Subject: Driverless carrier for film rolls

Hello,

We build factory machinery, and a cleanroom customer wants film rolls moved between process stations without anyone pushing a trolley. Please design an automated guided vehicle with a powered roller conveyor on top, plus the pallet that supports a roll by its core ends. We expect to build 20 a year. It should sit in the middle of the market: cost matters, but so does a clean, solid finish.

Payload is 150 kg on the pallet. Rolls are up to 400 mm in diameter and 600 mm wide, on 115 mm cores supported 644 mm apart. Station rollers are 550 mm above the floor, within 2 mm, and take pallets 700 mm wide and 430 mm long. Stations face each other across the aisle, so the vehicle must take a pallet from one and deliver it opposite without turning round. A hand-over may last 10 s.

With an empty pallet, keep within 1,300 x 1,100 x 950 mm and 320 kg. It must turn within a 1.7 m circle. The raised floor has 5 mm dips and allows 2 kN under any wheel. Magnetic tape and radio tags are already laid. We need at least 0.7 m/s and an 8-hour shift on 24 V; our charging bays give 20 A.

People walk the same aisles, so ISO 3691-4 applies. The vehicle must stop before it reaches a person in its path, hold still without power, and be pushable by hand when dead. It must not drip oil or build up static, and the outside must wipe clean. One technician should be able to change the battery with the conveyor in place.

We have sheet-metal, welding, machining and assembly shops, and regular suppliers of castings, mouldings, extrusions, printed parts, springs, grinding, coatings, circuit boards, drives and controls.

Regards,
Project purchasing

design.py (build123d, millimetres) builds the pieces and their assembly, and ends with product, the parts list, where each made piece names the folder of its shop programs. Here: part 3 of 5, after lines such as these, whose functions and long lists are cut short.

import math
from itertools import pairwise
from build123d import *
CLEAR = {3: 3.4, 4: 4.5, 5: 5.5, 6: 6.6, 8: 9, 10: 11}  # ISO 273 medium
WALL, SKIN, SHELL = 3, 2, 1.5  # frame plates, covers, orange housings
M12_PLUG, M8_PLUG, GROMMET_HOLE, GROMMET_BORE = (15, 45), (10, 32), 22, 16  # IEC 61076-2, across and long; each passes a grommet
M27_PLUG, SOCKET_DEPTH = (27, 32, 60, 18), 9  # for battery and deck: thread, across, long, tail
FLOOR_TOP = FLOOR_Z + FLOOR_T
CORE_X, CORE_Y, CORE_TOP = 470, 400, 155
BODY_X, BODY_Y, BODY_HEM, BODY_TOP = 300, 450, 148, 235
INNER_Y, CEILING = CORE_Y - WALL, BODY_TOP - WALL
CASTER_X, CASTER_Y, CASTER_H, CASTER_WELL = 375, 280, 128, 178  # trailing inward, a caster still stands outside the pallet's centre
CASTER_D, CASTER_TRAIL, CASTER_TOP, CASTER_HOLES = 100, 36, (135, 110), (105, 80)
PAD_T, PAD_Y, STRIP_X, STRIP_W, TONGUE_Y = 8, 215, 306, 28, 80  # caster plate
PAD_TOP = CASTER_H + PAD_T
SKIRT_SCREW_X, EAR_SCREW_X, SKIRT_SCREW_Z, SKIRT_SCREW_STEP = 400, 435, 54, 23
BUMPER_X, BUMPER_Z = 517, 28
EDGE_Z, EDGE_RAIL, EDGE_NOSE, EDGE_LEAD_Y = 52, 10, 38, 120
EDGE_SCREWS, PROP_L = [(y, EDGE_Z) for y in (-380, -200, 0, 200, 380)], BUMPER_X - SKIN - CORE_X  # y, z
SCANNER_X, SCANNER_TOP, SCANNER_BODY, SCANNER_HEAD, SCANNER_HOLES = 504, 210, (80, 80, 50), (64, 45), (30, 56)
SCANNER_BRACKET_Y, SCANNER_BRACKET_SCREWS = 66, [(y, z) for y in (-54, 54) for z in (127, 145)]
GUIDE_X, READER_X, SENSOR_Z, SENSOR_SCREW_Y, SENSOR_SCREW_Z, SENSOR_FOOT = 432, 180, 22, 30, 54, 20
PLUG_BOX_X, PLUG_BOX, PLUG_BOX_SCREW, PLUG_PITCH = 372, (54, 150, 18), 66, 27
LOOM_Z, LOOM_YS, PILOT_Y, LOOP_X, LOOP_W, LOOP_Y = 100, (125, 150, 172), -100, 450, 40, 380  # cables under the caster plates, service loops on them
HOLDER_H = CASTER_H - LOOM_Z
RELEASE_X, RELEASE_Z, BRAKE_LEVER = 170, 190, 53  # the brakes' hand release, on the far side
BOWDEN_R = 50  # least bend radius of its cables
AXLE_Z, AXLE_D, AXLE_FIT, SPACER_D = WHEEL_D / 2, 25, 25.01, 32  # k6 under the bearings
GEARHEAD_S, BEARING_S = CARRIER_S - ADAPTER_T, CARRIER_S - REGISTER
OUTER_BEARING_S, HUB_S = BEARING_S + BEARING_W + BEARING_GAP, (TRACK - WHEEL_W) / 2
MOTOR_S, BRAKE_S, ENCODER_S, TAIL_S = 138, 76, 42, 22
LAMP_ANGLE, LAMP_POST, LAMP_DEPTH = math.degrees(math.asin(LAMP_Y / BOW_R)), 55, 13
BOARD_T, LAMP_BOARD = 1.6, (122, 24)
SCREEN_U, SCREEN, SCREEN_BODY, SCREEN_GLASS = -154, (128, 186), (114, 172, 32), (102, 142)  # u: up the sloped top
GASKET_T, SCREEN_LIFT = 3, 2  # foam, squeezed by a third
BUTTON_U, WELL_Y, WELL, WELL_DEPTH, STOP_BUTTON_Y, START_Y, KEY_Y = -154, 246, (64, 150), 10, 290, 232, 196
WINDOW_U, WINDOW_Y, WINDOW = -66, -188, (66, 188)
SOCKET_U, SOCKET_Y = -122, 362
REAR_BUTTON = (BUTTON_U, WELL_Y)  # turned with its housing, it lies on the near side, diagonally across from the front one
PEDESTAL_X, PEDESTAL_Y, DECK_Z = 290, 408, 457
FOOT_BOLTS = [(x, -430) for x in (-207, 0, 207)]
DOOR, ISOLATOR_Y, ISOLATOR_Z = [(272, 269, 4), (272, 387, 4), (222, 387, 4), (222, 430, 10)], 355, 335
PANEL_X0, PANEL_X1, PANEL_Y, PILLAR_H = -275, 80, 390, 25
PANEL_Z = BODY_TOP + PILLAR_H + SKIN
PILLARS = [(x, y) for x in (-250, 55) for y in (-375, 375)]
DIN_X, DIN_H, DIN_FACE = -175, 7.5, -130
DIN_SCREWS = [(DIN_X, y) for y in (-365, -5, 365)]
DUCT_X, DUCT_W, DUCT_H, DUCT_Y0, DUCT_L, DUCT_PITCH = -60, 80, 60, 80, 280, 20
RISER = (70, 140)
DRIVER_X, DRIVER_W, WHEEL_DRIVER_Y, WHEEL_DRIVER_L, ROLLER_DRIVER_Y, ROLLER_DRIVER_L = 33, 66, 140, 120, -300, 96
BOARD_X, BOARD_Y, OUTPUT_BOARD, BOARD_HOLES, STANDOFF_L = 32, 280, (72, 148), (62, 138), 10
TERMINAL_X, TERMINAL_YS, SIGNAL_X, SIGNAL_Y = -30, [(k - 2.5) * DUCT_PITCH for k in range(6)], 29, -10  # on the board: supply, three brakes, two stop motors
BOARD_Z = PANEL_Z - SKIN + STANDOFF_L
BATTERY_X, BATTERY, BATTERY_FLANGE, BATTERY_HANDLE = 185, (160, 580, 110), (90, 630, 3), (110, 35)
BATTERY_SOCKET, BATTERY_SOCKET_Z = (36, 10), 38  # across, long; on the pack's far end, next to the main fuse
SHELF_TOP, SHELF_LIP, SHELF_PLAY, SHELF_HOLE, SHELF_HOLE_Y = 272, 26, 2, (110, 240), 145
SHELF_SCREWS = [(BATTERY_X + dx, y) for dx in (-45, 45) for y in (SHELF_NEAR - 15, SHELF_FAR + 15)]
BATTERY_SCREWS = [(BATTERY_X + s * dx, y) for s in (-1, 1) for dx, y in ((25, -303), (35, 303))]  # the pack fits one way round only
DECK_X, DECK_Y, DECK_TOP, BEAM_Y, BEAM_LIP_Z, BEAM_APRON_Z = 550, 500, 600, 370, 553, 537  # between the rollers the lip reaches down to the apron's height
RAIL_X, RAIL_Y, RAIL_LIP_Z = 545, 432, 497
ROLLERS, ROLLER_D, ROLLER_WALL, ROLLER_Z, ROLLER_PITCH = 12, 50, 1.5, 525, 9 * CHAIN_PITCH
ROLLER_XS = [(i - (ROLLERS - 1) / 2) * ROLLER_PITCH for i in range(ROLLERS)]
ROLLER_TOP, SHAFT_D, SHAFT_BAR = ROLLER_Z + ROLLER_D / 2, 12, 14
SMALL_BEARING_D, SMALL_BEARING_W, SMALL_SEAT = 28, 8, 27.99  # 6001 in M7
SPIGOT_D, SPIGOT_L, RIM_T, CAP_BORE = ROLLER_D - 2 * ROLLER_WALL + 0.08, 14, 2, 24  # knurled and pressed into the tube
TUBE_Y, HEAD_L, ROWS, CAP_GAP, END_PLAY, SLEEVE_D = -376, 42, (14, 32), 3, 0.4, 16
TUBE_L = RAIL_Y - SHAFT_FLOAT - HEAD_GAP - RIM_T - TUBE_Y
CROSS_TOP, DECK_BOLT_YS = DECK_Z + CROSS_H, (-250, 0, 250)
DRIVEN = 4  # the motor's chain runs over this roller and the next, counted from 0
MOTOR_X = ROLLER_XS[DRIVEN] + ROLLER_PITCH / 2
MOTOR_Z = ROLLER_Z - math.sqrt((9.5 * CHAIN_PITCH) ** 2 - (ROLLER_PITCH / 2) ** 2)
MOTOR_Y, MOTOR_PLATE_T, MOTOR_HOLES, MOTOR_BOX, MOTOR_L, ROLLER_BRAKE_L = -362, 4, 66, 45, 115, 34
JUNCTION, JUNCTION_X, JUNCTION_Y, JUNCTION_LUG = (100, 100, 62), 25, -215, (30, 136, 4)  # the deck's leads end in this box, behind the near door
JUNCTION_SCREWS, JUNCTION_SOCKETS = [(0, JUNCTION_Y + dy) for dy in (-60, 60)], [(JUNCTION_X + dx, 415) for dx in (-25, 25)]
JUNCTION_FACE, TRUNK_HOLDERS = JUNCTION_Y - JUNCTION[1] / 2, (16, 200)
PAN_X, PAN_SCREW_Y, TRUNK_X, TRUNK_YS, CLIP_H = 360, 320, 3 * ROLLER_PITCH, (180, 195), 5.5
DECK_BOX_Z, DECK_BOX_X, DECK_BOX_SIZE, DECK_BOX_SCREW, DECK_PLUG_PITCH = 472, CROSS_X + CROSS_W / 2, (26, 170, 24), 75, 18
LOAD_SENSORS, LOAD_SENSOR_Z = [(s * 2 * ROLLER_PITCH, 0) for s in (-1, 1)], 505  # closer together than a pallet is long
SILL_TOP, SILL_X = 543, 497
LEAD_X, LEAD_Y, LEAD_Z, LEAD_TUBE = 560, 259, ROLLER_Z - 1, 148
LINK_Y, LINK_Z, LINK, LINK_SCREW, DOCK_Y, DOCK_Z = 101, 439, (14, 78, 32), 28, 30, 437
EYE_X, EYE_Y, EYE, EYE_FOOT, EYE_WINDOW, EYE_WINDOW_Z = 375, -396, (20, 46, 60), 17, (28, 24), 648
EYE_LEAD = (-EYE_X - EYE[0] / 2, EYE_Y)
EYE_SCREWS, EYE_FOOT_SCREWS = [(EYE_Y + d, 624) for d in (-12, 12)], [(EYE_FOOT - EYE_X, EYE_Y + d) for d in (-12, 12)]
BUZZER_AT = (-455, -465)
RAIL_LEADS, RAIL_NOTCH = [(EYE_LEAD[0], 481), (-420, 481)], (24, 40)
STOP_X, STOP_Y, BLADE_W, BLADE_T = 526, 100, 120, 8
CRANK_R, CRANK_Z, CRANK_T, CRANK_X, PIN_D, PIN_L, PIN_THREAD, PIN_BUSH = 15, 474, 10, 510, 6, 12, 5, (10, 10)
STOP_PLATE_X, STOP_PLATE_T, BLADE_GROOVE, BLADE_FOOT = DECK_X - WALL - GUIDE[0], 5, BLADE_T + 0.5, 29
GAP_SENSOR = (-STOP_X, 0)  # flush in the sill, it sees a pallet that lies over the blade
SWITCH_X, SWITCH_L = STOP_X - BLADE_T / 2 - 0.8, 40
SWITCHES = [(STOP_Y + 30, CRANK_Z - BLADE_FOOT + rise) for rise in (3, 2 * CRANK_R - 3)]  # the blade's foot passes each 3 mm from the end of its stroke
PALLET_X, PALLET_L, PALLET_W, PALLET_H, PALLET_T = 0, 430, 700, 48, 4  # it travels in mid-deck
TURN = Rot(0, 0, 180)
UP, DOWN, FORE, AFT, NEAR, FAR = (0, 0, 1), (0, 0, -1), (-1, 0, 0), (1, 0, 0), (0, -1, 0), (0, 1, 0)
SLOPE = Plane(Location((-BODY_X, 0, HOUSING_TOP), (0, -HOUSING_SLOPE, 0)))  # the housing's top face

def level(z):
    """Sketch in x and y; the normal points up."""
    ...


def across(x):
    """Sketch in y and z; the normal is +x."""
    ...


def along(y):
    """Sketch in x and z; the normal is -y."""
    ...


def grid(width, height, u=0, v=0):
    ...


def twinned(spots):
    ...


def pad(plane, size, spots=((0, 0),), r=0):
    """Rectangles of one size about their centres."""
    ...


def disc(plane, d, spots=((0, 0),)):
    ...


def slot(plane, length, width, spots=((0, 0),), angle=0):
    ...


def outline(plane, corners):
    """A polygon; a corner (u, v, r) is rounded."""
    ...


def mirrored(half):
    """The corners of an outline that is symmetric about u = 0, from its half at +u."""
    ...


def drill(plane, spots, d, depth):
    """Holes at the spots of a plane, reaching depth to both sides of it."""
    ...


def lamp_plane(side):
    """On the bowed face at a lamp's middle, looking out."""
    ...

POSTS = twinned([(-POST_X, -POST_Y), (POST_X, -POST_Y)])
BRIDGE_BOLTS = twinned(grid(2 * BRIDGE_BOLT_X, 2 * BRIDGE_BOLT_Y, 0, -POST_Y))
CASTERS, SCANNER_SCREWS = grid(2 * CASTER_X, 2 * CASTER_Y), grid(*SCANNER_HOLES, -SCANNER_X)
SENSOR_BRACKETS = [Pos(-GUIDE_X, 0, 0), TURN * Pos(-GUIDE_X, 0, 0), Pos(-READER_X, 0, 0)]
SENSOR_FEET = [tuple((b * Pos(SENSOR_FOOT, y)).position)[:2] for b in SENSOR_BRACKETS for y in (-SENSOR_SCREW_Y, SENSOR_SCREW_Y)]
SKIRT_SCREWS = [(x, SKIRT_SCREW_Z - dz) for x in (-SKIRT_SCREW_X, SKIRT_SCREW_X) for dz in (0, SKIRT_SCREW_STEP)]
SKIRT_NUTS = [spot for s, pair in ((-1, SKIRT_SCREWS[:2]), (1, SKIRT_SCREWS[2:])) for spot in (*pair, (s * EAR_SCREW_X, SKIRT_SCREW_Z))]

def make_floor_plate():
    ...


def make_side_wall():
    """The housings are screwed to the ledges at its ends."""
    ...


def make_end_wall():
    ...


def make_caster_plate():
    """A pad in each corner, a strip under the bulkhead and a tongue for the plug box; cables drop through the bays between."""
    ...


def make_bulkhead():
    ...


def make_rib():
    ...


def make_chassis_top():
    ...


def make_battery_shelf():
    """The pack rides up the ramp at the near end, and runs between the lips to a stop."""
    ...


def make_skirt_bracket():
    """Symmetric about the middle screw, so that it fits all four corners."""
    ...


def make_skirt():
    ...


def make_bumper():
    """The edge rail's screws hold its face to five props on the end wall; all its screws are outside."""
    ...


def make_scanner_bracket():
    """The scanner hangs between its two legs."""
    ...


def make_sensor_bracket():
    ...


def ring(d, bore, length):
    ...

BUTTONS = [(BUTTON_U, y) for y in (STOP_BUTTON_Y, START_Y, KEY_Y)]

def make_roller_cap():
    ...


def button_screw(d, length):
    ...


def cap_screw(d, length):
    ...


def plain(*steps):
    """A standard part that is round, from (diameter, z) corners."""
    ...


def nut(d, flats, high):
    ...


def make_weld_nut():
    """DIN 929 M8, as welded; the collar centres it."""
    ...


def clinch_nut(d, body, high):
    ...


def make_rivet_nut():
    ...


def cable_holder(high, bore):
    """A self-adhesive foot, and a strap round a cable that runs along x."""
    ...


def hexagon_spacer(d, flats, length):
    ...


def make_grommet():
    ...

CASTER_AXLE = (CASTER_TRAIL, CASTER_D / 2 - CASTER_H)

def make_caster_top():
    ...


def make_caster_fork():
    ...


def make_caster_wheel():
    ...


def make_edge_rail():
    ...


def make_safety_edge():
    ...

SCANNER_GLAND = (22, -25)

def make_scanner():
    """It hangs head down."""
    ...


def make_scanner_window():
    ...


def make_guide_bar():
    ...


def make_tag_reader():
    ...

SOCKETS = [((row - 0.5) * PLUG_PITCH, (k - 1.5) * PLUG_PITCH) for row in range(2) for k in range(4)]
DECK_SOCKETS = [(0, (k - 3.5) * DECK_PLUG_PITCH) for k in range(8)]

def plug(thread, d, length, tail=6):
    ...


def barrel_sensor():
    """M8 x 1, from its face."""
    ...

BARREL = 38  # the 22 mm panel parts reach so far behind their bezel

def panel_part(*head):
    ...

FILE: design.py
def make_release_handle():
    """A quarter turn past centre pulls both brakes' levers, and opens the stop circuit."""
    with BuildPart() as part:
        add(panel_part((36, 0), (36, 5), (20, 5), (20, 30), (0, 30)))
        extrude(slot(level(20), 100, 16, [(42, 0)]), 10)
    return part.part


def make_antenna():
    with BuildPart() as part:
        extrude(pad(Plane.XY, (30, 110), r=6), -8)
    return part.part


def make_optical_link():
    with BuildPart() as part:
        extrude(pad(across(0), LINK[1:], r=3), -LINK[0])
        extrude(disc(across(0), 10), 10)
        drill(across(0), [(-LINK_SCREW, 4), (LINK_SCREW, 4)], 4, 8)
    return part.part


def make_dock_sensor():
    return plain((0, -42), (27, -42), (27, -30), (30, -30), (30, 0), (38, 0), (38, 9, 2), (24, 9), (24, 5), (0, 5))


def make_pallet_eye():
    with BuildPart() as part:
        extrude(pad(level(DECK_TOP + 1), EYE, [EYE_LEAD], 2), EYE[2])
        extrude(disc(level(DECK_TOP + 1), 9, [EYE_LEAD]), -5)
        extrude(disc(along(EYE_Y + EYE[1] / 2), 12, [(EYE_LEAD[0], DECK_TOP + z) for z in (28, 44)]), 1, mode=Mode.SUBTRACT)  # lenses
        drill(across(-EYE_X), EYE_SCREWS, 4, 8)
    return part.part


def make_battery():
    (deep, length, high), (wide, reach) = BATTERY, BATTERY_HANDLE
    with BuildPart() as part:
        extrude(pad(Plane.XY, BATTERY_FLANGE), BATTERY_FLANGE[2])
        chamfer(part.edges().filter_by(Axis.X).group_by(Axis.Z)[0], 2)
        extrude(pad(level(70), (wide + 24, length + 2 * reach + 24), r=20), 12)  # a handle at each end
        extrude(pad(level(70), (wide, length + 2 * reach), r=8), 12, mode=Mode.SUBTRACT)
        extrude(pad(Plane.XY, BATTERY, r=6), high)
        extrude(disc(along(length / 2), BATTERY_SOCKET[0], [(0, BATTERY_SOCKET_Z)]), -BATTERY_SOCKET[1])
        drill(along(length / 2 + BATTERY_SOCKET[1]), [(0, BATTERY_SOCKET_Z)], M27_PLUG[0], SOCKET_DEPTH)
        drill(Plane.XY, [(x - BATTERY_X, y) for x, y in BATTERY_SCREWS], 7, 3)
    return part.part


def make_din_rail():  # EN 60715, 35 x 7.5
    with BuildPart() as part:
        extrude(outline(along(PANEL_Y - 10), mirrored([(13.5, 0), (13.5, DIN_H - 1), (17.5, DIN_H - 1), (17.5, DIN_H), (12.5, DIN_H), (12.5, 1)])), 2 * PANEL_Y - 20)
        drill(Plane.XY, [(0, y) for _, y in DIN_SCREWS], 5, 1)
    return part.part


def din_module(wide, high, poles):
    """Clips over the top-hat rail; its terminals face the duct."""
    face = DIN_FACE - DIN_X
    with BuildPart() as part:
        extrude(outline(along(wide / 2), mirrored([(face, 3), (face, 72), (face - 16, 72), (face - 16, high, 2)])), wide)
        extrude(outline(along(wide / 2), mirrored([(16.5, 3), (16.5, DIN_H - 1), (17.5, DIN_H - 1), (17.5, DIN_H)])), wide, mode=Mode.SUBTRACT)
        drill(level(72), [(x, (k - (poles - 1) / 2) * wide / poles) for x in (8 - face, face - 8) for k in range(poles)], 5.2, 3)
    return part.part


def motor_driver(length, high):
    with BuildPart() as part:
        extrude(pad(Plane.XY, (DRIVER_W, length), r=3), 3)
        extrude(pad(Plane.XY, (DRIVER_W, length - 20)), high)
        extrude(pad(level(high), (5, length), [(x, 0) for x in range(-16, 25, 8)]), -8, mode=Mode.SUBTRACT)  # fins
        drill(Plane.XY, twinned([(0, length / 2 - 5)]), CLEAR[4], 3)
    return part.part


def make_duct():
    with BuildPart() as part:
        extrude(pad(Plane.XY, (DUCT_W, DUCT_L)), DUCT_H)
        extrude(pad(level(2), (DUCT_W - 4, DUCT_L)), DUCT_H, mode=Mode.SUBTRACT)
        extrude(pad(level(6), (DUCT_W, 13), [(0, y - DUCT_L / 2) for y in range(DUCT_PITCH // 2, DUCT_L, DUCT_PITCH)]), DUCT_H, mode=Mode.SUBTRACT)
        drill(Plane.XY, twinned([(0, DUCT_L / 2 - 20)]), CLEAR[4], 2)
    return part.part


def make_edge_trim():
    wide, length = RISER
    with BuildPart() as part:
        extrude(pad(Plane.XY, RISER, r=8), -SKIN)
        for z in (0, -SKIN - 1.5):
            extrude(pad(level(z), (wide + 6, length + 6), r=11), 1.5)
        extrude(pad(Plane.XY, (wide - 3, length - 3), r=6.5), 5, both=True, mode=Mode.SUBTRACT)
    return part.part


# ---------------------------------------------------------------- places
PLACES = {}
HERE = [Location()]
ENDS = [Location(), TURN]


def fit(name, piece, places):
    """The copies of a piece, at their places."""
    PLACES[name] = places
    return [place * piece for place in places]


def twin(*places):
    """The places at the front or near side, then those turned half round."""
    return [end * place for end in ENDS for place in places]


def on(plane, spots, flip=False):
    """Places on a plane, with z along its normal or against it."""
    return [plane.location * Pos(*spot) * Rot(180 * flip, 0, 0) for spot in spots]


def axle(station):
    return Pos(0, -station, AXLE_Z) * Rot(90, 0, 0)


def post(z):
    return on(level(z), POSTS)


def roller(y, outward=True):
    """On each roller's axis; z points to the near side, or away from it."""
    return on(along(y), [(x, ROLLER_Z) for x in ROLLER_XS], not outward)


def lead(offset, inward=False):
    """At both ends of each lead-in roller, with z pointing away from its middle or toward it."""
    return twin(*(p for y in (-LEAD_Y, LEAD_Y) for s in (-1, 1) for p in on(along(y + s * offset), [(-LEAD_X, LEAD_Z)], (s > 0) != inward)))


def lamps(*local):
    return twin(*(lamp_plane(side).location * place for side in (-1, 1) for place in local))


def slope(u, y, w=0):
    return SLOPE.location * Pos(u, y, w)


def paired(first, second):
    return [place for pair in zip(first, second) for place in pair]


CAP_Y, HEAD_Y = TUBE_Y + TUBE_L + RIM_T, TUBE_Y - HEAD_L
ROLLER_BEARINGS = paired(roller(HEAD_Y + SMALL_BEARING_W), roller(CAP_Y - SMALL_BEARING_W, False))
LEAD_BEARINGS = lead(LEAD_TUBE / 2 + RIM_T - SMALL_BEARING_W)
WHEEL_BEARINGS = twin(axle(BEARING_S), axle(OUTER_BEARING_S))
CASTER_PLACES = on(level(CASTER_H), CASTERS)
MOTOR_PLACE = on(along(MOTOR_Y), [(MOTOR_X, MOTOR_Z)])
LOOPS = [i for i in range(ROLLERS - 1) if i != DRIVEN]
STOP_MOTOR = Pos(STOP_PLATE_T - STOP_PLATE_X, STOP_Y, CRANK_Z)
CRANK = Pos(-CRANK_X, STOP_Y, CRANK_Z)
CRANK_PIN = CRANK * on(across(-CRANK_T), [(0, -CRANK_R)], True)[0]
PALLET = Pos(PALLET_X, 0, ROLLER_TOP)
CHASSIS_BOX, DECK_BOX = Pos(-PLUG_BOX_X, 0, PAD_TOP), Pos(-DECK_BOX_X, 0, DECK_BOX_Z) * Rot(0, -90, 0)
ISOLATOR = on(across(PEDESTAL_X), [(ISOLATOR_Y, ISOLATOR_Z)])[0]
RELEASE = on(along(BODY_Y), [(-RELEASE_X, RELEASE_Z)], True)[0]
SCANNER = Pos(-SCANNER_X, 0, SCANNER_TOP)
WELL_BUTTONS = [slope(*spot, -WELL_DEPTH) for spot in BUTTONS]
BUZZER = on(level(DECK_Z), [BUZZER_AT], True)[0]
DOCK = on(across(-DECK_X), [(DOCK_Y, DOCK_Z)], True)[0]
REAR_STOP, SOCKET = TURN * slope(*REAR_BUTTON), TURN * slope(SOCKET_U, SOCKET_Y)
BATTERY_MOUTH = (0, BATTERY[1] / 2 + BATTERY_SOCKET[1], BATTERY_SOCKET_Z)
BATTERY_PLUG = Pos(BATTERY_X, 0, SHELF_TOP) * Pos(*BATTERY_MOUTH) * Rot(-90, 0, 0)
SIGNAL_SOCKET, POWER_SOCKET = on(along(JUNCTION_FACE), JUNCTION_SOCKETS)
NUT_H = 4  # panel nuts
DECK_BOX_SCREWS = twin(*(DECK_BOX * Pos(0, y, 0) for y in (-DECK_BOX_SCREW, DECK_BOX_SCREW)))
HOLDERS = [*((-STRIP_X, s * y) for s in (1, -1) for y in LOOM_YS), *((STRIP_X, y) for y in (LOOM_YS[0], PILOT_Y, *(-y for y in LOOM_YS)))]
CHASSIS_PLUGS = [end * CHASSIS_BOX * Pos(*SOCKETS[k], PLUG_BOX[2]) for end, used in zip(ENDS, ((0, 1, 2, 3, 5, 6, 7), (0, 1, 2, 3, 7))) for k in used]
DIN = {"PLC": (-290, 150, 83, 16), "Wireless client": (-190, 36, 100, 2), "Safety controller": (-120, 90, 114, 12), "DC converter": (-45, 50, 100, 4),
       "Battery terminals": (25, 80, 76, 8), "Contactor": (100, 45, 90, 3), "Drive terminals": (240, 80, 76, 8), "Charge fuse": (290, 18, 80, 1), "Main fuse": (320, 36, 80, 1),
       "Charge contactor": (358, 36, 80, 2)}  # y, width, height, poles


def din(name, *steps):
    y, *size = DIN[name]
    return fit(name, din_module(*size), [Pos(DIN_X, y + step, PANEL_Z) for step in (0, *steps)])


# ---------------------------------------------------------------- wiring
def cable(d, corners, colour="black", first="frame", radius=None):
    """Straight runs between the corners, with bends of the radius given, or of a little over three diameters; it starts on the body named."""
    path = [Vector(c) for c in corners]
    ways = [(b - a).normalized() for a, b in pairwise(path)]
    points = [(path[0], ways[0])]
    for corner, (a, b) in zip(path[1:-1], pairwise(ways)):
        reach = (radius or 3.2 * d) * math.tan(math.radians(a.get_angle(b)) / 2)
        points += [(corner - a * reach, a), (corner + b * reach, b)] if reach > 0.5 else []
    points.append((path[-1], ways[-1]))
    return {"d": d, "finish": f"{colour} rubber", "through": [[first if k == 0 else "frame", [round(v, 2) for v in p], [round(v, 4) for v in w]] for k, (p, w) in enumerate(points)]}


def point(place, *local):
    return (place * Pos(*local)).position


def at_end(end, corners):
    return [point(ENDS[end], *c) for c in corners]


def lane(k):
    """x of the k-th of seven lanes in the ducts."""
    return DUCT_X + 8 * (k - 3)


def tier(k):
    return PANEL_Z + 13 + 8 * k


DRIVER_FACE, BOARD_FACE = DRIVER_X - DRIVER_W / 2, BOARD_X + TERMINAL_X
BOARD_WIRES, SIGNAL_PLUG = [BOARD_Y + y for y in TERMINAL_YS], (BOARD_X + SIGNAL_X, BOARD_Y + SIGNAL_Y)


def arrive(y0, k, t, face, y):
    """From above or below at y0, along lane k on tier t, and out through a slot to a terminal."""
    return [(lane(k), y0, tier(t)), (lane(k), y, tier(t)), (face, y, tier(t))]


def to_board(y0, k, t, n):
    """Along lane k on tier t, and down to the output board's n-th terminal."""
    y = BOARD_WIRES[n]
    return [(lane(k), y0, tier(t)), (lane(k), y - 70, tier(t)), *arrive(y - 25, k, 0, BOARD_FACE, y)]


def wire(d, colour, start, end, k, t):
    """From one terminal (face, y) to another, through the ducts."""
    return cable(d, [(*start, tier(t)), *arrive(start[1], k, t, *end)], colour)

def plugged(k, z):
    """Down into the plug in socket k of the chassis plug box."""
    return [point(CHASSIS_BOX, *SOCKETS[k], high) for high in (z - PAD_TOP, PLUG_BOX[2] + M12_PLUG[1])]


def deck_plugged(k, x):
    return [(x, DECK_SOCKETS[k][1], DECK_BOX_Z), point(DECK_BOX, *DECK_SOCKETS[k], DECK_BOX_SIZE[2] + M8_PLUG[1])]


def service_loop(y, n, back):
    """The n-th hairpin on the caster plate, out from y and in again to back. With it a lead is plugged while its housing stands drawn out."""
    z, far, inner = PAD_TOP + 9 + 8 * n, math.copysign(LOOP_Y, y), LOOP_W - LOOP_X + 6 * n
    return [(-LOOP_X, y, z), (-LOOP_X, far, z), (inner, far, z), (inner, math.copysign(back, y), z)]


def housing_lead(start, n, k):
    """From a lamp or button, round its service loop to socket k."""
    loop, z = service_loop(start[-1].Y, n, TONGUE_Y + 15), 232 - 6 * n
    return [*start, *loop, (*loop[-1][:2], z), *plugged(k, z)]


def behind(place, length=16):
    """Out of the back of a 22 mm panel part."""
    return [point(place, 0, 0, -BARREL), point(place, 0, 0, -BARREL - length)]


def end_cables(end):
    """What plugs into the boxes at one end of the chassis and of the deck."""
    guide, channel, under_cover = -GUIDE_X - 12.5, -RAIL_Y - 46, DECK_TOP - SKIN - HOLDER_H
    (eye_x, low), (buzzer_x, _) = RAIL_LEADS
    runs = [[(guide, 0, SENSOR_Z + 53), (guide, 0, 214), *plugged(1, 214)],
            [(-BUMPER_X - 5, EDGE_LEAD_Y, EDGE_Z), (guide, EDGE_LEAD_Y, EDGE_Z), (guide, EDGE_LEAD_Y, 214), *plugged(2, 214)],
            *(housing_lead([point(lamp_plane(s).location, 0, 0, -deep) for deep in (LAMP_DEPTH + BOARD_T, 45)], 3, k) for s, k in ((-1, 0), (1, 3))),
            [point(STOP_MOTOR, 20, -95, 0), point(STOP_MOTOR, 20, DECK_SOCKETS[3][1] - STOP_Y, 0), *deck_plugged(3, -430)],
            [(*GAP_SENSOR, SILL_TOP - SWITCH_L), (*GAP_SENSOR, DECK_BOX_Z), *deck_plugged(2, -495)],
            *([(SWITCH_L - SWITCH_X, y, z), (x, y, z), *deck_plugged(k, x)] for (y, z), x, k in zip(SWITCHES, (-434, -444), (7, 6))),
            [(10 - DECK_X, LINK_Y, LINK_Z), (-454, LINK_Y, LINK_Z), *deck_plugged(5, -454)],
            [point(DOCK, 0, 0, -42), (-440, DOCK_Y, DOCK_Z), *deck_plugged(4, -440)],
            # the eye's lead has a loop in the rail's channel, so that the cover lifts off with the eye on it
            [(*EYE_LEAD, DECK_TOP - 4), (*EYE_LEAD, under_cover), (eye_x, channel, under_cover), (-200, channel, under_cover), (-200, channel, low), (eye_x, channel, low),
             (eye_x, -380, low), *deck_plugged(0, -438)],
            [*behind(BUZZER, 18), (buzzer_x, BUZZER_AT[1], DECK_Z + BARREL + 18), (buzzer_x, BUZZER_AT[1], low), (buzzer_x, -380, low), *deck_plugged(1, -452)]]
    return [cable(4, at_end(end, run)) for run in runs]


def loom(start, y0, k, t, y):
    """Down through a bay of the caster plate, along under it, and up through the riser at y0 to a terminal on the DIN rail."""
    x, way, _ = start[-1]
    cross = [(70, y0, 150), (70, y0, 218), (lane(k), y0, 218)] if x > 0 else [(lane(k), y0, 140)]
    return [*start, (x, way, LOOM_Z), (math.copysign(170, x), way, LOOM_Z), *cross, *arrive(y0, k, t, DIN_FACE, y)]


def chassis_trunk(end, side, *way):
    x, z = (2 * end - 1) * PLUG_BOX_X, PAD_TOP + 10
    return cable(7, loom([(x, side * PLUG_BOX[1] / 2, z), (x, side * LOOM_YS[0], z)], *way), "grey" if side < 0 else "yellow")


def scanner_cable(end, *way):
    (y, z), back = SCANNER_GLAND, SCANNER_BODY[0] / 2 + 10
    return cable(6, loom([point(ENDS[end] * SCANNER, *p) for p in ((back, y, z), (back + 24, y, z), (back + 24, LOOM_YS[1], z))], *way), "yellow")


def deck_trunk(end, side):
    """From a deck plug box, over the cross tube and down to the junction box; those of the far side run there under the middle tube."""
    s, over, way, under = 2 * end - 1, CROSS_TOP + CLIP_H, side * TRUNK_YS[end], DECK_Z - HOLDER_H
    x, gap, middle = s * (DECK_BOX_X + DECK_BOX_SIZE[2] / 2), s * TRUNK_X, s * TRUNK_HOLDERS[0] / 2
    entry = [(middle, way, under), (middle, JUNCTION_FACE + JUNCTION[1], under)] if side > 0 else [(JUNCTION_X + s * JUNCTION[0] / 2, way, under)]
    return cable(6, [(x, side * DECK_BOX_SIZE[1] / 2, DECK_BOX_Z), (x, side * 100, DECK_BOX_Z), (x, side * 140, over), (x, way, over), (gap, way, over), (gap, way, under), *entry], "grey")


def from_plug(place, u, v, turn):
    """Out of the tail of an M27 plug, to a bend just inside the door, which gives the slack to draw it."""
    tail = point(place, u, v, M27_PLUG[2])
    return [tail, Vector(tail.X, turn, tail.Z)]


def deck_cables():
    """All eight leads of the deck end in its junction box; the electrical plate's harness ends in the two plugs that go into it."""
    floor, back, brake_y = DECK_Z - JUNCTION[2], JUNCTION_FACE + JUNCTION[1], MOTOR_Y + MOTOR_L + ROLLER_BRAKE_L / 2
    harness = [(9, "grey", from_plug(SIGNAL_SOCKET, 0, 0, -394), arrive, 2, 3, DIN_FACE, -270), (6, "orange", from_plug(POWER_SOCKET, 4, -4, -385), arrive, 5, 2, DRIVER_FACE, -310),
               (4, "black", from_plug(POWER_SOCKET, -3, -4, -385), to_board, 1, 6, 3),  # the roller brake, then the two stop motors
               (4, "grey", from_plug(POWER_SOCKET, -3, 4, -394), to_board, 6, 6, 4), (4, "grey", from_plug(POWER_SOCKET, 4, 4, -394), to_board, 6, 5, 5)]
    return [*(deck_trunk(end, side) for end in (0, 1) for side in (-1, 1)),
            *(cable(4, [(x, y, LOAD_SENSOR_Z - SWITCH_L), (x, y, 440), (way, y, 440), (way, back, 440)]) for (x, y), way in zip(LOAD_SENSORS, (-18, 18))),
            *(cable(d, [(MOTOR_X, y, MOTOR_Z - r), (MOTOR_X, y, floor - 22), (-10, y, floor - 22), (-10, y, floor)], colour) for d, colour, y, r in ((6, "orange", -256, 37), (4, "black", brake_y, 32))),
            *(cable(d, [*start, *route(start[-1].Y, *way)], colour) for d, colour, start, route, *way in harness)]


def battery_cables():
    """From the pack's plug: plus to the main fuse, minus to the battery terminals, and the CAN of its BMS to the PLC."""
    plus, minus, bus = (from_plug(BATTERY_PLUG, *strand) for strand in ((2, -4, 394), (2, 4, 394), (-5, 0, 384)))
    fuse, high = (DIN_FACE - 8, DIN["Main fuse"][0]), PANEL_Z + 103
    return [cable(7, [*plus, (100, plus[1].Y, plus[1].Z), (40, plus[1].Y, high), (fuse[0], plus[1].Y, high), (*fuse, high), (*fuse, PANEL_Z + 72)], "red"),
            cable(7, [*minus, (60, minus[1].Y, minus[1].Z), *arrive(minus[1].Y, 0, 6, DIN_FACE, 10)]), cable(4, [*bus, *arrive(bus[1].Y, 4, 5, DIN_FACE, -270)], "violet")]


def charge_cables():
    """The charging current and the pilot cores, each with a service loop, from the socket to the charge contactor."""
    power, pilot = (behind(SOCKET * Pos(0, y, 0), length) for y, length in ((-2, 50), (3.8, 58)))
    return [cable(7, loom([*power, (395, -110, 195), (340, -110, 195), (335, -300, 185), (380, -300, 160), (380, -LOOM_YS[2], 150)], -45, 5, 1, 350), "orange"),
            cable(4, loom([*pilot, (388, -120, 186), (348, -120, 186), (335, -290, 172), (355, -290, 150), (355, PILOT_Y, 150)], 10, 2, 5, 350), "blue")]


def motor_cables(end):
    """Power, brake and encoder, each with a bow of slack for the suspension."""
    s, body = 2 * end - 1, f"{SIDES[end]} carrier"
    runs = [(7, "orange", (BRAKE_S + MOTOR_S) / 2, 6, 55, 1, DRIVER_FACE, s * 110), (4, "black", (ENCODER_S + BRAKE_S) / 2, 5 - end, 35, 0, BOARD_FACE, BOARD_WIRES[1 + end]),
            (5, "green", TAIL_S + 11, end, 45, 2 * end, DIN_FACE, -110 - DUCT_PITCH * end)]
    return [cable(d, [(0, s * at, AXLE_Z + 50), (0, s * at, z - 20), (20, s * (at + 45), z - 5), (-45, s * (at + 60), z), (lane(k), s * y0, z), *arrive(s * y0, k, t, face, y)], colour, body)
            for (d, colour, at, k, y0, t, face, y), z in zip(runs, (200, 190, 180))]


def release_cables():
    """A Bowden cable from each wheel brake to the handle, and the lead of the handle's switch."""
    def handle(dx, dz):
        return [(dx - RELEASE_X, y, RELEASE_Z + dz) for y in (300, BODY_Y - BARREL)]

    left = [(BRAKE_LEVER, -ENCODER_S, AXLE_Z), (BRAKE_LEVER, 90, AXLE_Z), (BRAKE_LEVER, 165, 135), (-110, 185, 135), (-RELEASE_X + 4, 220, 145)]
    right = [(-BRAKE_LEVER, ENCODER_S, AXLE_Z), (-BRAKE_LEVER, -30, AXLE_Z), *((-RELEASE_X - 4, y, AXLE_Z) for y in (-30, 170))]
    return [*(cable(5, [*run, *handle(dx, -2)], first=f"{side} carrier", radius=BOWDEN_R) for side, run, dx in zip(SIDES, (left, right), (4, -4))),
            cable(4, [*handle(0, 4)[::-1], (-RELEASE_X, 60, 142), (lane(0), 60, 142), *arrive(60, 0, 5, DIN_FACE, -90)], "yellow")]


def all_cables():
    fuse_y, fuse_z, isolator, (_, middle, outer) = DIN["Main fuse"][0], PANEL_Z + 72, PEDESTAL_X - BARREL, LOOM_YS
    return [
        *end_cables(0), *end_cables(1), *motor_cables(0), *motor_cables(1), *release_cables(), *deck_cables(),
        # battery rail
        *battery_cables(),
        cable(7, [(2 * DIN_X - DIN_FACE + 8, fuse_y, fuse_z), (2 * DIN_X - DIN_FACE + 8, fuse_y, 385), (60, ISOLATOR_Y, 385), (170, ISOLATOR_Y, ISOLATOR_Z + 4), (isolator, ISOLATOR_Y, ISOLATOR_Z + 4)], "red"),
        cable(7, [(isolator, ISOLATOR_Y, ISOLATOR_Z - 5), (lane(1), ISOLATOR_Y, ISOLATOR_Z - 5), (lane(1), 50, ISOLATOR_Z - 5), (DIN_FACE, 50, ISOLATOR_Z - 5)], "red"),
        # charging
        *charge_cables(),
        wire(5, "red", (DIN_FACE, 350), (DIN_FACE, 290), 1, 3), wire(5, "red", (DIN_FACE, 290), (DIN_FACE, 40), 4, 2), wire(4, "yellow", (DIN_FACE, 350), (DIN_FACE, -90), 4, 4),
        wire(5, "black", (DIN_FACE, 370), (DIN_FACE, 20), 2, 4),  # minus, from the contactor's second pole; like both red links a single core of 6 mm2
        # drive rail
        *(wire(6.2, "red", (DIN_FACE, y), (DIN_FACE, y + 40), 3, 1) for y in (50, 110, 170)),  # 10 mm2 links, to and through the contactors
        wire(7, "black", (DIN_FACE, 30), (DIN_FACE, 230), 1, 4),
        wire(7, "red", (DIN_FACE, 250), (DRIVER_FACE, 170), 6, 3), wire(7, "red", (DIN_FACE, 270), (DRIVER_FACE, -170), 4, 1), wire(5, "red", (DIN_FACE, 230), (DRIVER_FACE, -270), 5, 3),
        # brake rail
        *(wire(4, "red", (DIN_FACE, y), (DIN_FACE, y + 40), 1, 0) for y in (50, 110)), wire(5, "red", (DIN_FACE, 170), (BOARD_FACE, BOARD_WIRES[0]), 3, 0),
        # logic rail and buses
        wire(5, "red", (DIN_FACE, 5), (DIN_FACE, -30), 0, 1), wire(4, "blue", (DIN_FACE, -60), (DIN_FACE, -90), 0, 3), wire(4, "blue", (DIN_FACE, -60), (DIN_FACE, -230), 2, 0),
        wire(4, "blue", (DIN_FACE, -45), (DIN_FACE, -190), 0, 1), wire(5, "green", (DIN_FACE, -190), (DIN_FACE, -230), 0, 3), wire(5, "green", (DIN_FACE, -150), (DIN_FACE, -250), 2, 3),
        wire(4, "blue", (DIN_FACE, -52), (DRIVER_FACE, -110), 2, 4), wire(4, "blue", (DIN_FACE, -38), (DRIVER_FACE, 170), 2, 4), wire(4, "blue", (DIN_FACE, -38), (DRIVER_FACE, -270), 3, 1),
        cable(4, loom([(18 - PLUG_BOX_X, y, PAD_TOP + 10) for y in (PLUG_BOX[1] / 2, outer)], 60, 1, 0, -24), "blue"),  # from the key switch's socket to the converter's on/off input
        wire(4, "violet", (DIN_FACE, -270), (DRIVER_FACE, -330), 3, 0), wire(4, "violet", (DIN_FACE, -310), (DRIVER_FACE, -150), 6, 2), wire(4, "violet", (DIN_FACE, -290), (DRIVER_FACE, 150), 5, 2),
        cable(4, [(DIN_FACE, -330, tier(5)), *arrive(-330, 5, 5, *SIGNAL_PLUG), (*SIGNAL_PLUG, BOARD_Z + BOARD_T)], "grey"),
        # stop circuit
        wire(4, "yellow", (DIN_FACE, -110), (DIN_FACE, 90), 1, 3), wire(4, "yellow", (DIN_FACE, -130), (DIN_FACE, 150), 1, 5),
        wire(5, "yellow", (DIN_FACE, -110), (DRIVER_FACE, -150), 1, 4), wire(5, "yellow", (DIN_FACE, -90), (DRIVER_FACE, 150), 5, 4),
        wire(4, "green", (DIN_FACE, -150), (DRIVER_FACE, -190), 2, 4), wire(4, "green", (DIN_FACE, -130), (DRIVER_FACE, 90), 6, 4),  # the encoders' signals, passed on
        scanner_cable(0, 50, 3, 5, -150), scanner_cable(1, -25, 2, 2, -150),
        # trunks
        chassis_trunk(0, -1, -25, 1, 1, -230), chassis_trunk(0, 1, 25, 0, 2, -110), chassis_trunk(1, -1, -5, 3, 0, -250), chassis_trunk(1, 1, 25, 3, 3, -130),
        cable(4, [(-READER_X - 40, 0, SENSOR_Z + 48), (-READER_X - 40, 0, 135), (lane(3), 0, 135), *arrive(0, 3, 2, DIN_FACE, -230)]),
        # in the housings
        *(cable(4, housing_lead(behind(button), n, 5 + n)) for n, button in enumerate(WELL_BUTTONS[::-1])),
        cable(4, at_end(1, housing_lead(behind(slope(*REAR_BUTTON)), 2, 7))),
        cable(6, loom([*(point(slope(SCREEN_U, -70, SCREEN_LIFT), 0, 0, -deep) for deep in (SCREEN_BODY[2], 65)), *service_loop(-70, 0, middle)], -42, 2, 1, -330), "green"),
        cable(3, loom([*(point(slope(WINDOW_U, WINDOW_Y), 0, 0, -deep) for deep in (8, 60)), *service_loop(WINDOW_Y, 1, outer)], -60, 1, 0, -190)),
    ]


# ---------------------------------------------------------------- names, joins and order
SIDES, FACES = ("left", "right"), ("front", "rear")


def listed(name):
    """A piece's name in the parts list. The vehicle shakes, so its machine screws go in with thread lock."""
    return f"{name}, thread lock" if name.endswith(("screw", "bolt", "Guide nut", "Crank pin")) and name != "Lamp screw" else name


def copies(*names, share=0, of=1):
    """The copies of these pieces, or one of their equal shares."""
    return [f"{listed(name)}-{k + 1}" for name in names for count in [len(PLACES[name]) // of] for k in range(share * count, (share + 1) * count)]


def join(how, name, host):
    """Each copy of name to the copy of host that it belongs to."""
    count, hosts = len(PLACES[name]), len(PLACES[host])
    return [[f"{name}-{k + 1}", f"{host}-{k * hosts // count + 1}", how] for k in range(count)]


def join_all(how, name, host):
    return [[a, b, how] for a in copies(name) for b in copies(host)]


class Bench:
    """Steps of assembly for one share of the pieces; ways are given for the front or near one, and turn with it."""

    def __init__(self, share=0, of=1, turned_round=None):
        self.share, self.of = share, of
        self.sign = -1 if (share if turned_round is None else turned_round) else 1

    def names(self, *names):
        return [c for name in names for c in ([f"{name} {self.share + 1}"] if name.startswith("@") else copies(name, share=self.share, of=self.of))]

    def way(self, v):
        return [self.sign * v[0], self.sign * v[1], v[2]]

    def put(self, names, way=UP, travel=300, pick=slice(None)):
        return {"put": [c for name in names.split(" + ") for c in self.names(name)[pick]], "from": self.way(way), "travel": travel}

    def steer(self, names, *moves, pick=slice(None)):
        """A way in of several moves, given from the place outward."""
        return {"put": [c for name in names.split(" + ") for c in self.names(name)[pick]], "path": [self.way(m) for m in moves]}

    def axial(self, names, travel=30, sign=1):
        """Screws, nuts and the like go in along their own axis; those of one direction in one step."""
        steps = {}
        for copy in self.names(*names.split(" + ")):
            name, _, number = copy.rpartition("-")
            axis = Plane(PLACES[name.partition(",")[0]][int(number) - 1]).z_dir * sign
            steps.setdefault(tuple(round(v, 4) + 0 for v in axis), []).append(copy)
        return [{"put": group, "from": list(way), "travel": travel} for way, group in steps.items()]

    def group(self, name, *steps):
        return {"group": f"{name} {self.share + 1}", "steps": flat(steps)}

    def clinched(self, host, nuts):
        """A sheet piece gets its nuts under the press, before it is welded or fitted."""
        return self.group(host.lower(), self.put(host), self.axial(nuts, 10))


def flat(steps):
    return [s for step in steps for s in (flat(step) if isinstance(step, list) else [step])]


ALL, BOTH = Bench(), [Bench(0, 2), Bench(1, 2)]
FIRST, SECOND = slice(0, 1), slice(1, 2)
BIG_BEARING, SMALL_BEARING, LEAD_BEARING = (f"{name} inner ring + {name} outer ring" for name in ("Wheel bearing", "Roller bearing", "Lead-in bearing"))
GEARMOTOR = "Gearhead + Gearhead shaft + Wheel motor + Motor rotor + Wheel brake + Wheel encoder"


def chassis_steps():
    corners = [Bench(k, 4, k > 1) for k in range(4)]
    return [[b.clinched("End wall", "End wall nut + Prop nut") for b in BOTH], [c.clinched("Skirt bracket", "Skirt nut") for c in corners],
            ALL.group("chassis top", ALL.put("Chassis top"), ALL.axial("Pillar nut + Shelf foot nut", 10), ALL.axial("Chassis weld nut"), ALL.put("Rib", DOWN)),
            ALL.put("Floor plate"), ALL.put("Side wall"), [b.put("@end wall") for b in BOTH], [c.put("@skirt bracket", NEAR) for c in corners], ALL.put("Caster plate"), ALL.put("Bulkhead"), ALL.put("@chassis top"),
            [ALL.steer("Cable holder", (0, 0, -10), (x, 0, 0), (0, 0, 200), pick=pick) for x, pick in ((STRIP_X, slice(0, 6)), (-STRIP_X, slice(6, None)))],
            [[b.group("floor sensor", b.put("Floor sensor bracket"), {"put": [sensor], "from": b.way(FORE), "travel": 50}, b.axial("Floor sensor screw")), b.put("@floor sensor"), b.axial("Sensor foot screw", 300)]
             for k, sensor in enumerate(("Guide bar-1", "Guide bar-2", "Tag reader-1")) for b in [Bench(k, 3, k == 1)]],
            [[b.axial("Wall grommet"), b.put("Scanner bracket", FORE), b.axial("Scanner bracket screw"), b.put("Scanner + Scanner window", FORE, 120), b.axial("Scanner screw")] for b in BOTH],
            [[b.put("Caster top + Caster fork + Caster wheel", DOWN), b.axial("Caster screw", 130)] for k in range(4) for b in [Bench(k, 4, False)]],
            ALL.put("Earthing strap"), ALL.axial("Strap screw", 200), ALL.put("Chassis plug box"), ALL.axial("Chassis box screw", 40),
            ALL.axial("Release grommet"), ALL.axial("Release handle", 60), ALL.steer("Release nut", (0, -37, 0), (0, 0, -70), (0, 100, 0))]


def drive_steps(b):
    return [b.group("gearmotor", b.put(GEARMOTOR), b.put("Gearhead adapter", NEAR, 60), b.axial("Gearhead screw")),
            b.group("wheel", b.put("Wheel hub"), b.put("Tyre", NEAR, 60)),
            b.group("drive unit", b.put("Wheel carrier"), b.put("Post bush", UP, 30, slice(2, 4)), b.put("Post bush", DOWN, 30, slice(0, 2)),
                    b.put(BIG_BEARING, FAR, 80, SECOND), b.put("Outer spacer", FAR, 80), b.put("Inner spacer", FAR, 80), b.put(BIG_BEARING, FAR, 80, FIRST),
                    b.put("Axle", FAR, 130), b.put("Wheel spacer", NEAR, 60), b.put("Axle key", AFT, 20), b.put("@wheel", NEAR, 80), b.put("Axle washer", NEAR, 30), b.axial("Axle screw", 40),
                    b.put("@gearmotor", FAR, 60), b.axial("Adapter screw", 40), b.put("Post", UP, 250), b.put("Buffer", DOWN, 30, slice(0, 2)), b.put("Buffer", UP, 140, slice(2, 4)),
                    b.put("Spring", UP, 140), b.put("Spring seat", UP, 140)),
            b.put("@drive unit"), b.axial("Post foot washer"), b.axial("Post foot screw"), b.put("Preload nut", UP, 60), b.put("Bridge"), b.axial("Post screw"), b.axial("Bridge screw")]


def housing_steps(b):
    front = not b.share
    lamps_in = [[c.group("lamp", c.put("Lamp lens"), c.axial("Lamp board", 20, -1), c.axial("Lamp screw", 20)),
                 {"put": c.names("@lamp"), "path": [list(Plane(PLACES["Lamp lens"][k]).z_dir * -14), b.way((100, 0, 0)), [0, 0, -120]]}] for k in (2 * b.share, 2 * b.share + 1) for c in [Bench(k, 4, not front)]]
    loading = ([ALL.axial("Screen gasket"), ALL.axial("Screen + Screen glass", 60), ALL.axial("Screen clamp", 40, -1), ALL.axial("Screen screw", 20), ALL.axial("Radio window"), ALL.axial("Antenna", 30, -1),
                ALL.axial("Start button + Key switch", 60), ALL.axial("Button nut", 40, -1)] if front else [ALL.axial("Charge socket + Socket gland", 70), ALL.axial("Socket nut", 60, -1)])
    return [[lamp[0] for lamp in lamps_in], b.clinched("Housing floor", "Housing nut"),
            b.group("housing", b.put("Housing frame"), b.put("Housing face", FORE), {"put": ["Front top-1" if front else "Rear top-1"], "from": list(UP), "travel": 100},
                    ALL.axial("Button well", 160, -1) if front else [], b.put("@housing floor", DOWN), [lamp[1] for lamp in lamps_in], loading, b.axial("Stop button", 60), b.axial("Stop button nut", 40, -1)),
            b.steer("@housing", (0, 0, 2), (-15, 0, 0), (0, 0, 61), (-300, 0, 0)), b.axial("Housing screw", 160)]


def skirt_steps(b):
    return [b.put("Skirt", NEAR), b.axial("Skirt screw"), b.axial("Bumper prop", 150), b.put("Bumper", FORE), b.axial("Ear screw"), b.put("Edge rail", FORE), b.axial("Edge screw", 100), b.put("Safety edge", FORE, 40)]


def electrics_steps():
    modules = [{"put": [c], "from": list(FAR), "travel": 800} for c in copies(*DIN)]
    return [ALL.clinched("Battery shelf", "Shelf nut"), ALL.put("@battery shelf"), ALL.axial("Shelf screw", 60), ALL.axial("Pillar"),
            ALL.group("electrical plate", ALL.put("Electrical plate"), ALL.axial("Plate nut", 10), ALL.axial("Board standoff", 20, -1), ALL.put("Edge trim"), ALL.put("DIN rail"), ALL.axial("Rail screw"), modules,
                      ALL.put("Duct"), ALL.axial("Duct screw", 70), ALL.put("Wheel driver + Roller driver"), ALL.axial("Driver screw", 70), ALL.put("Output board"), ALL.axial("Board screw")),
            ALL.put("@electrical plate"), ALL.axial("Plate screw"),
            [[b.group("bearer", b.put("Deck bearer"), b.axial("Bearer weld nut", 10)), b.clinched("Pedestal side", "Pedestal nut")] for b in BOTH],
            ALL.group("pedestal", BOTH[0].put("@pedestal side"), ALL.put("Pedestal front + Pedestal back", FAR), BOTH[1].put("@pedestal side", NEAR), [b.put("@bearer", FORE) for b in BOTH]),
            ALL.put("@pedestal"), ALL.axial("Foot bolt"), ALL.axial("Isolator", 60), ALL.axial("Isolator nut", 40, -1), ALL.put("Battery", NEAR, 750), ALL.axial("Battery screw")]


def roller_steps():
    benches = [Bench(k, ROLLERS, False) for k in range(ROLLERS)]
    return [[b.group("roller", b.put("Roller tube"), b.axial("Sprocket head", 60), b.axial("Roller cap"), b.put(SMALL_BEARING, NEAR, 30, FIRST), b.put("Roller shaft", FAR, 900),
                     b.put(SMALL_BEARING, FAR, 30, SECOND), b.axial("Grip ring")) for b in benches],
            [b.group("rail", b.put("Rail"), b.axial("Rail nut + Strut nut", 10), b.put("Shaft comb", FAR, 30)) for b in BOTH],
            ALL.group("drip tray", ALL.put("Drip tray"), [b.put("Tray end", FORE, 20) for b in BOTH]), ALL.group("tray with collar", ALL.put("@drip tray"), ALL.put("Tray collar")),
            ALL.group("chain case", ALL.put("Chain case back"), ALL.put("Chain case band", NEAR, 30), ALL.put("Chain case front", NEAR, 30)),
            ALL.group("deck pan", ALL.put("Deck pan"), ALL.axial("Load sensor", 50), ALL.axial("Load sensor nut", 40)),
            ALL.group("deck", BOTH[0].put("@rail"), ALL.put("Cross tube + Middle tube", FAR), BOTH[1].put("@rail", NEAR), ALL.put("Motor bracket", DOWN, 100),
                      ALL.axial("Rivet nut + Junction rivet nut + Rail grommet + Cable clip"), ALL.put("Roller motor + Roller motor shaft + Roller brake", FAR, 100), ALL.steer("Motor screw", (0, 175, 0), (0, 0, -200)), ALL.axial("Motor nut", 20),
                      ALL.steer("Motor sprocket", (0, -28, 0), (0, 0, -100)), ALL.axial("Sprocket screw", 12), ALL.put("@tray with collar"), ALL.put("@deck pan"), ALL.axial("Tray screw + Pan screw"),
                      [b.put("Deck plug box", FORE, 100) for b in BOTH], ALL.axial("Deck box screw", 40), ALL.axial("Deck plug"), ALL.axial("Buzzer", 60), ALL.axial("Buzzer nut", 40, -1),
                      [b.put("@roller") for b in benches], ALL.axial("Roller screw + Roller shoulder screw"), [{"put": [c], "in_place": "opened"} for c in copies("Motor chain", "Roller chain")],
                      ALL.put("@chain case", DOWN, 120), ALL.axial("Chain case screw", 60), ALL.axial("Guide strut"),
                      ALL.put("Junction box + Trunk holder", DOWN, 100), ALL.axial("Junction box screw", 80)),
            ALL.put("@deck"), ALL.axial("Deck bolt", 100), ALL.steer("Deck signal plug + Deck power plug", (0, -10, 0), (0, 0, -40), (0, -200, 0)), ALL.axial("Battery plug", 150)]


def deck_end_steps(b):
    leads = [Bench(2 * b.share + k, 4, b.share) for k in (0, 1)]
    return [[c.group("lead-in roller", c.put("Lead-in tube"), c.axial("Lead-in cap"), c.put(LEAD_BEARING, NEAR, 30, FIRST), c.put("Lead-in shaft", FAR, 200), c.put(LEAD_BEARING, FAR, 30, SECOND),
                     c.axial("Lead-in sleeve")) for c in leads], [c.clinched("Lead-in bracket", "Lead-in nut") for c in leads],
            b.group("crank pin", b.put("Crank pin"), b.put("Pin bush", AFT, 30)),
            b.group("stop drive", b.put("Stop plate"), b.put("Stop motor + Stop motor shaft", AFT, 50), b.axial("Stop motor screw"), b.put("Crank", FORE, 30), b.axial("Crank screw", 20), b.put("@crank pin", FORE, 30),
                    b.axial("Stop switch", 50), b.axial("Switch nut", 50)),
            b.group("sill", b.put("End plate"), b.axial("Ear nut + Entry nut", 10), b.axial("Guide stud", 60, -1), b.put("Sill bar", AFT, 60)),
            b.group("end plate", b.put("@sill"), [c.put("@lead-in bracket", AFT, 90) for c in leads], b.axial("Lead-in foot screw"),
                    [c.put("@lead-in roller", FORE, 60) for c in leads], b.axial("Lead-in screw"), b.put("Optical link", FORE, 40), b.axial("Link screw", 12), b.axial("Dock sensor", 60), b.axial("Dock nut", 45, -1),
                    b.axial("Gap sensor", 50, -1), b.steer("Gap sensor nut", (0, 0, -40), (60, 0, 0)),
                    b.put("Stop guide", AFT, 100), b.put("Stop blade", UP, 120), b.put("@stop drive", AFT, 60), b.axial("Guide nut"), b.put("Entry block", FORE, 40), b.axial("Entry screw")),
            b.put("@end plate", FORE, 150), b.axial("End plate screw")]


def cover_steps(b):
    return [b.group("pallet sensor", b.put("Eye bracket"), b.put("Pallet eye", FORE, 40), b.axial("Eye screw")),
            b.group("beam", b.put("Beam cover"), b.axial("Eye nut", 150), b.put("@pallet sensor"), b.axial("Eye foot screw"), b.axial("Eye lead holder", 150)),
            b.put("@beam"), b.put("Side guide", FAR, 50), b.axial("Side guide screw"), b.axial("Beam screw"), b.put("Side cover", NEAR), b.axial("Side cover screw")]


def made(folder, material, finish, **more):
    return {"folder": folder, "material": material, "finish": finish, **more}


def unit(name, finish, grams, material="steel", threads=(), **more):
    return {"bought": name, "finish": finish, "material": material, "grams": grams, **({"threads": list(threads)} if threads else {}), **more}


def tapped(d, spots, way, depth, fine=None):
    pitch = fine or {3: 0.5, 4: 0.7, 5: 0.8, 8: 1.25, 22: 1, 30: 1.5}[d]
    return [{"male": False, "d": d, "pitch": pitch, "from": list(p), "to": list(Vector(p) + Vector(way) * depth)} for p in spots]


def barrel(d, pitch, z0, z1):
    return [{"male": True, "d": d, "pitch": pitch, "from": [0, 0, z0], "to": [0, 0, z1]}]


if __name__ == "__main__":
    M4x6, M4x8, M5x8, M5x10, M8x16 = button_screw(4, 6), button_screw(4, 8), button_screw(5, 8), button_screw(5, 10), button_screw(8, 16)
    M4x10, M4x12, M6x12, CAP_M8x16 = button_screw(4, 10), button_screw(4, 12), button_screw(6, 12), cap_screw(8, 16)
    weld_nut, panel_nut, grommet = make_weld_nut(), nut(22, 26, NUT_H), make_grommet()
    CLINCH_M4, CLINCH_M5, CLINCH_M6 = clinch_nut(4, 7.9, 2), clinch_nut(5, 8.7, 2), clinch_nut(6, 11, 4)
    small_inner, small_outer = ring(17.1, SHAFT_D, SMALL_BEARING_W), ring(SMALL_BEARING_D, 17.7, SMALL_BEARING_W)
    roller_cap, sensor, sensor_nut, holder = make_roller_cap(), barrel_sensor(), nut(8, 13, 4), cable_holder(HOLDER_H, 7.2)
    rivet_nut, round_plug = make_rivet_nut(), plug(*M27_PLUG)
    behind_panel = lambda place, t: place * Pos(0, 0, -t - NUT_H)
    assembly = Compound(children=[
        *fit("Floor plate", make_floor_plate(), HERE),  # Floor plate
        *fit("Side wall", make_side_wall(), ENDS),  # Side wall
        *fit("End wall", make_end_wall(), ENDS),  # End wall
        *fit("End wall nut", CLINCH_M5, twin(*on(across(WALL - CORE_X), SCANNER_BRACKET_SCREWS))),  # End wall nut
        *fit("Caster plate", make_caster_plate(), ENDS),  # Caster plate
        *fit("Bulkhead", make_bulkhead(), ENDS),  # Bulkhead
        *fit("Rib", make_rib(), ENDS),  # Rib
        *fit("Chassis top", make_chassis_top(), HERE),  # Chassis top
        *fit("Chassis weld nut", weld_nut, on(level(CEILING), BRIDGE_BOLTS + twinned(FOOT_BOLTS), True)),  # Chassis weld nut
        *fit("Battery shelf", make_battery_shelf(), HERE),  # Battery shelf
        *fit("Shelf nut", CLINCH_M6, on(level(SHELF_TOP - SKIN), BATTERY_SCREWS, True)),  # Shelf nut
        *fit("Shelf foot nut", CLINCH_M5, on(level(CEILING), SHELF_SCREWS, True)),  # Shelf foot nut
        *fit("Shelf screw", M5x8, on(level(BODY_TOP + SKIN), SHELF_SCREWS)),  # Shelf screw, thread lock
        *fit("Pillar nut", CLINCH_M5, on(level(CEILING), PILLARS, True)),  # Pillar nut
        *fit("Cable holder", holder, on(level(CASTER_H), HOLDERS, True)),  # Cable holder
        *fit("Skirt bracket", make_skirt_bracket(), twin(*(Pos(0, 0, SKIRT_SCREW_Z) * Rot(0, a, 0) for a in (0, 180)))),  # Skirt bracket
        *fit("Skirt nut", CLINCH_M5, twin(*on(along(SKIN + WALL - BODY_Y), SKIRT_NUTS, True))),  # Skirt nut
        *fit("Skirt", make_skirt(), ENDS),  # Skirt
        *fit("Skirt screw", M5x8, twin(*on(along(-BODY_Y), SKIRT_SCREWS))),  # Skirt screw, thread lock
        *fit("Bumper", make_bumper(), ENDS),  # Bumper
        *fit("Prop nut", CLINCH_M4, twin(*on(across(WALL - CORE_X), EDGE_SCREWS))),  # Prop nut
        *fit("Ear screw", M5x8, twin(*(p for s in (-1, 1) for p in on(along(s * BODY_Y), [(-EAR_SCREW_X, SKIRT_SCREW_Z)], s > 0)))),  # Ear screw, thread lock
        *fit("Edge rail", make_edge_rail(), twin(Pos(-BUMPER_X, 0, EDGE_Z))),  # Edge rail
        *fit("Bumper prop", hexagon_spacer(4, 7, PROP_L), twin(*on(across(-CORE_X), EDGE_SCREWS, True))),  # Bumper prop
        *fit("Edge screw", M4x10, twin(*on(across(-BUMPER_X - 2), EDGE_SCREWS, True))),  # Edge screw, thread lock
        *fit("Safety edge", make_safety_edge(), twin(Pos(-BUMPER_X, 0, EDGE_Z))),  # Safety edge
        *fit("Wall grommet", grommet, twin(*on(across(-CORE_X), [(EDGE_LEAD_Y, EDGE_Z)]))),  # Wall grommet
        *fit("Scanner bracket", make_scanner_bracket(), ENDS),  # Scanner bracket
        *fit("Scanner bracket screw", M5x10, twin(*on(across(-CORE_X - WALL), SCANNER_BRACKET_SCREWS, True))),  # Scanner bracket screw, thread lock
        *fit("Scanner", make_scanner(), twin(SCANNER)),  # Scanner
        *fit("Scanner window", make_scanner_window(), twin(SCANNER)),  # Scanner window

        *fit("Scanner screw", M4x10, twin(*on(level(SCANNER_TOP + WALL), SCANNER_SCREWS))),  # Scanner screw, thread lock
        *fit("Floor sensor bracket", make_sensor_bracket(), SENSOR_BRACKETS),  # Floor sensor bracket
        *fit("Guide bar", make_guide_bar(), SENSOR_BRACKETS[:2]),  # Guide bar
        *fit("Tag reader", make_tag_reader(), SENSOR_BRACKETS[2:]),  # Tag reader
        *fit("Floor sensor screw", M4x8, [b * p for b in SENSOR_BRACKETS for p in on(across(SKIN), twinned([(SENSOR_SCREW_Y, 0)])) for p in [Pos(0, 0, SENSOR_SCREW_Z) * p]]),  # Floor sensor screw, thread lock
        *fit("Sensor foot screw", M4x6, on(level(FLOOR_TOP + SKIN), SENSOR_FEET)),  # Sensor foot screw, thread lock
        *fit("Caster top", make_caster_top(), CASTER_PLACES),  # Caster top
        *fit("Caster fork", make_caster_fork(), CASTER_PLACES),  # Caster fork
        *fit("Caster wheel", make_caster_wheel(), [c * on(along(0), [CASTER_AXLE])[0] for c in CASTER_PLACES]),  # Caster wheel
        *fit("Caster screw", button_screw(8, 12), [c * p for c in CASTER_PLACES for p in on(level(-4), grid(*CASTER_HOLES), True)]),  # Caster screw, thread lock
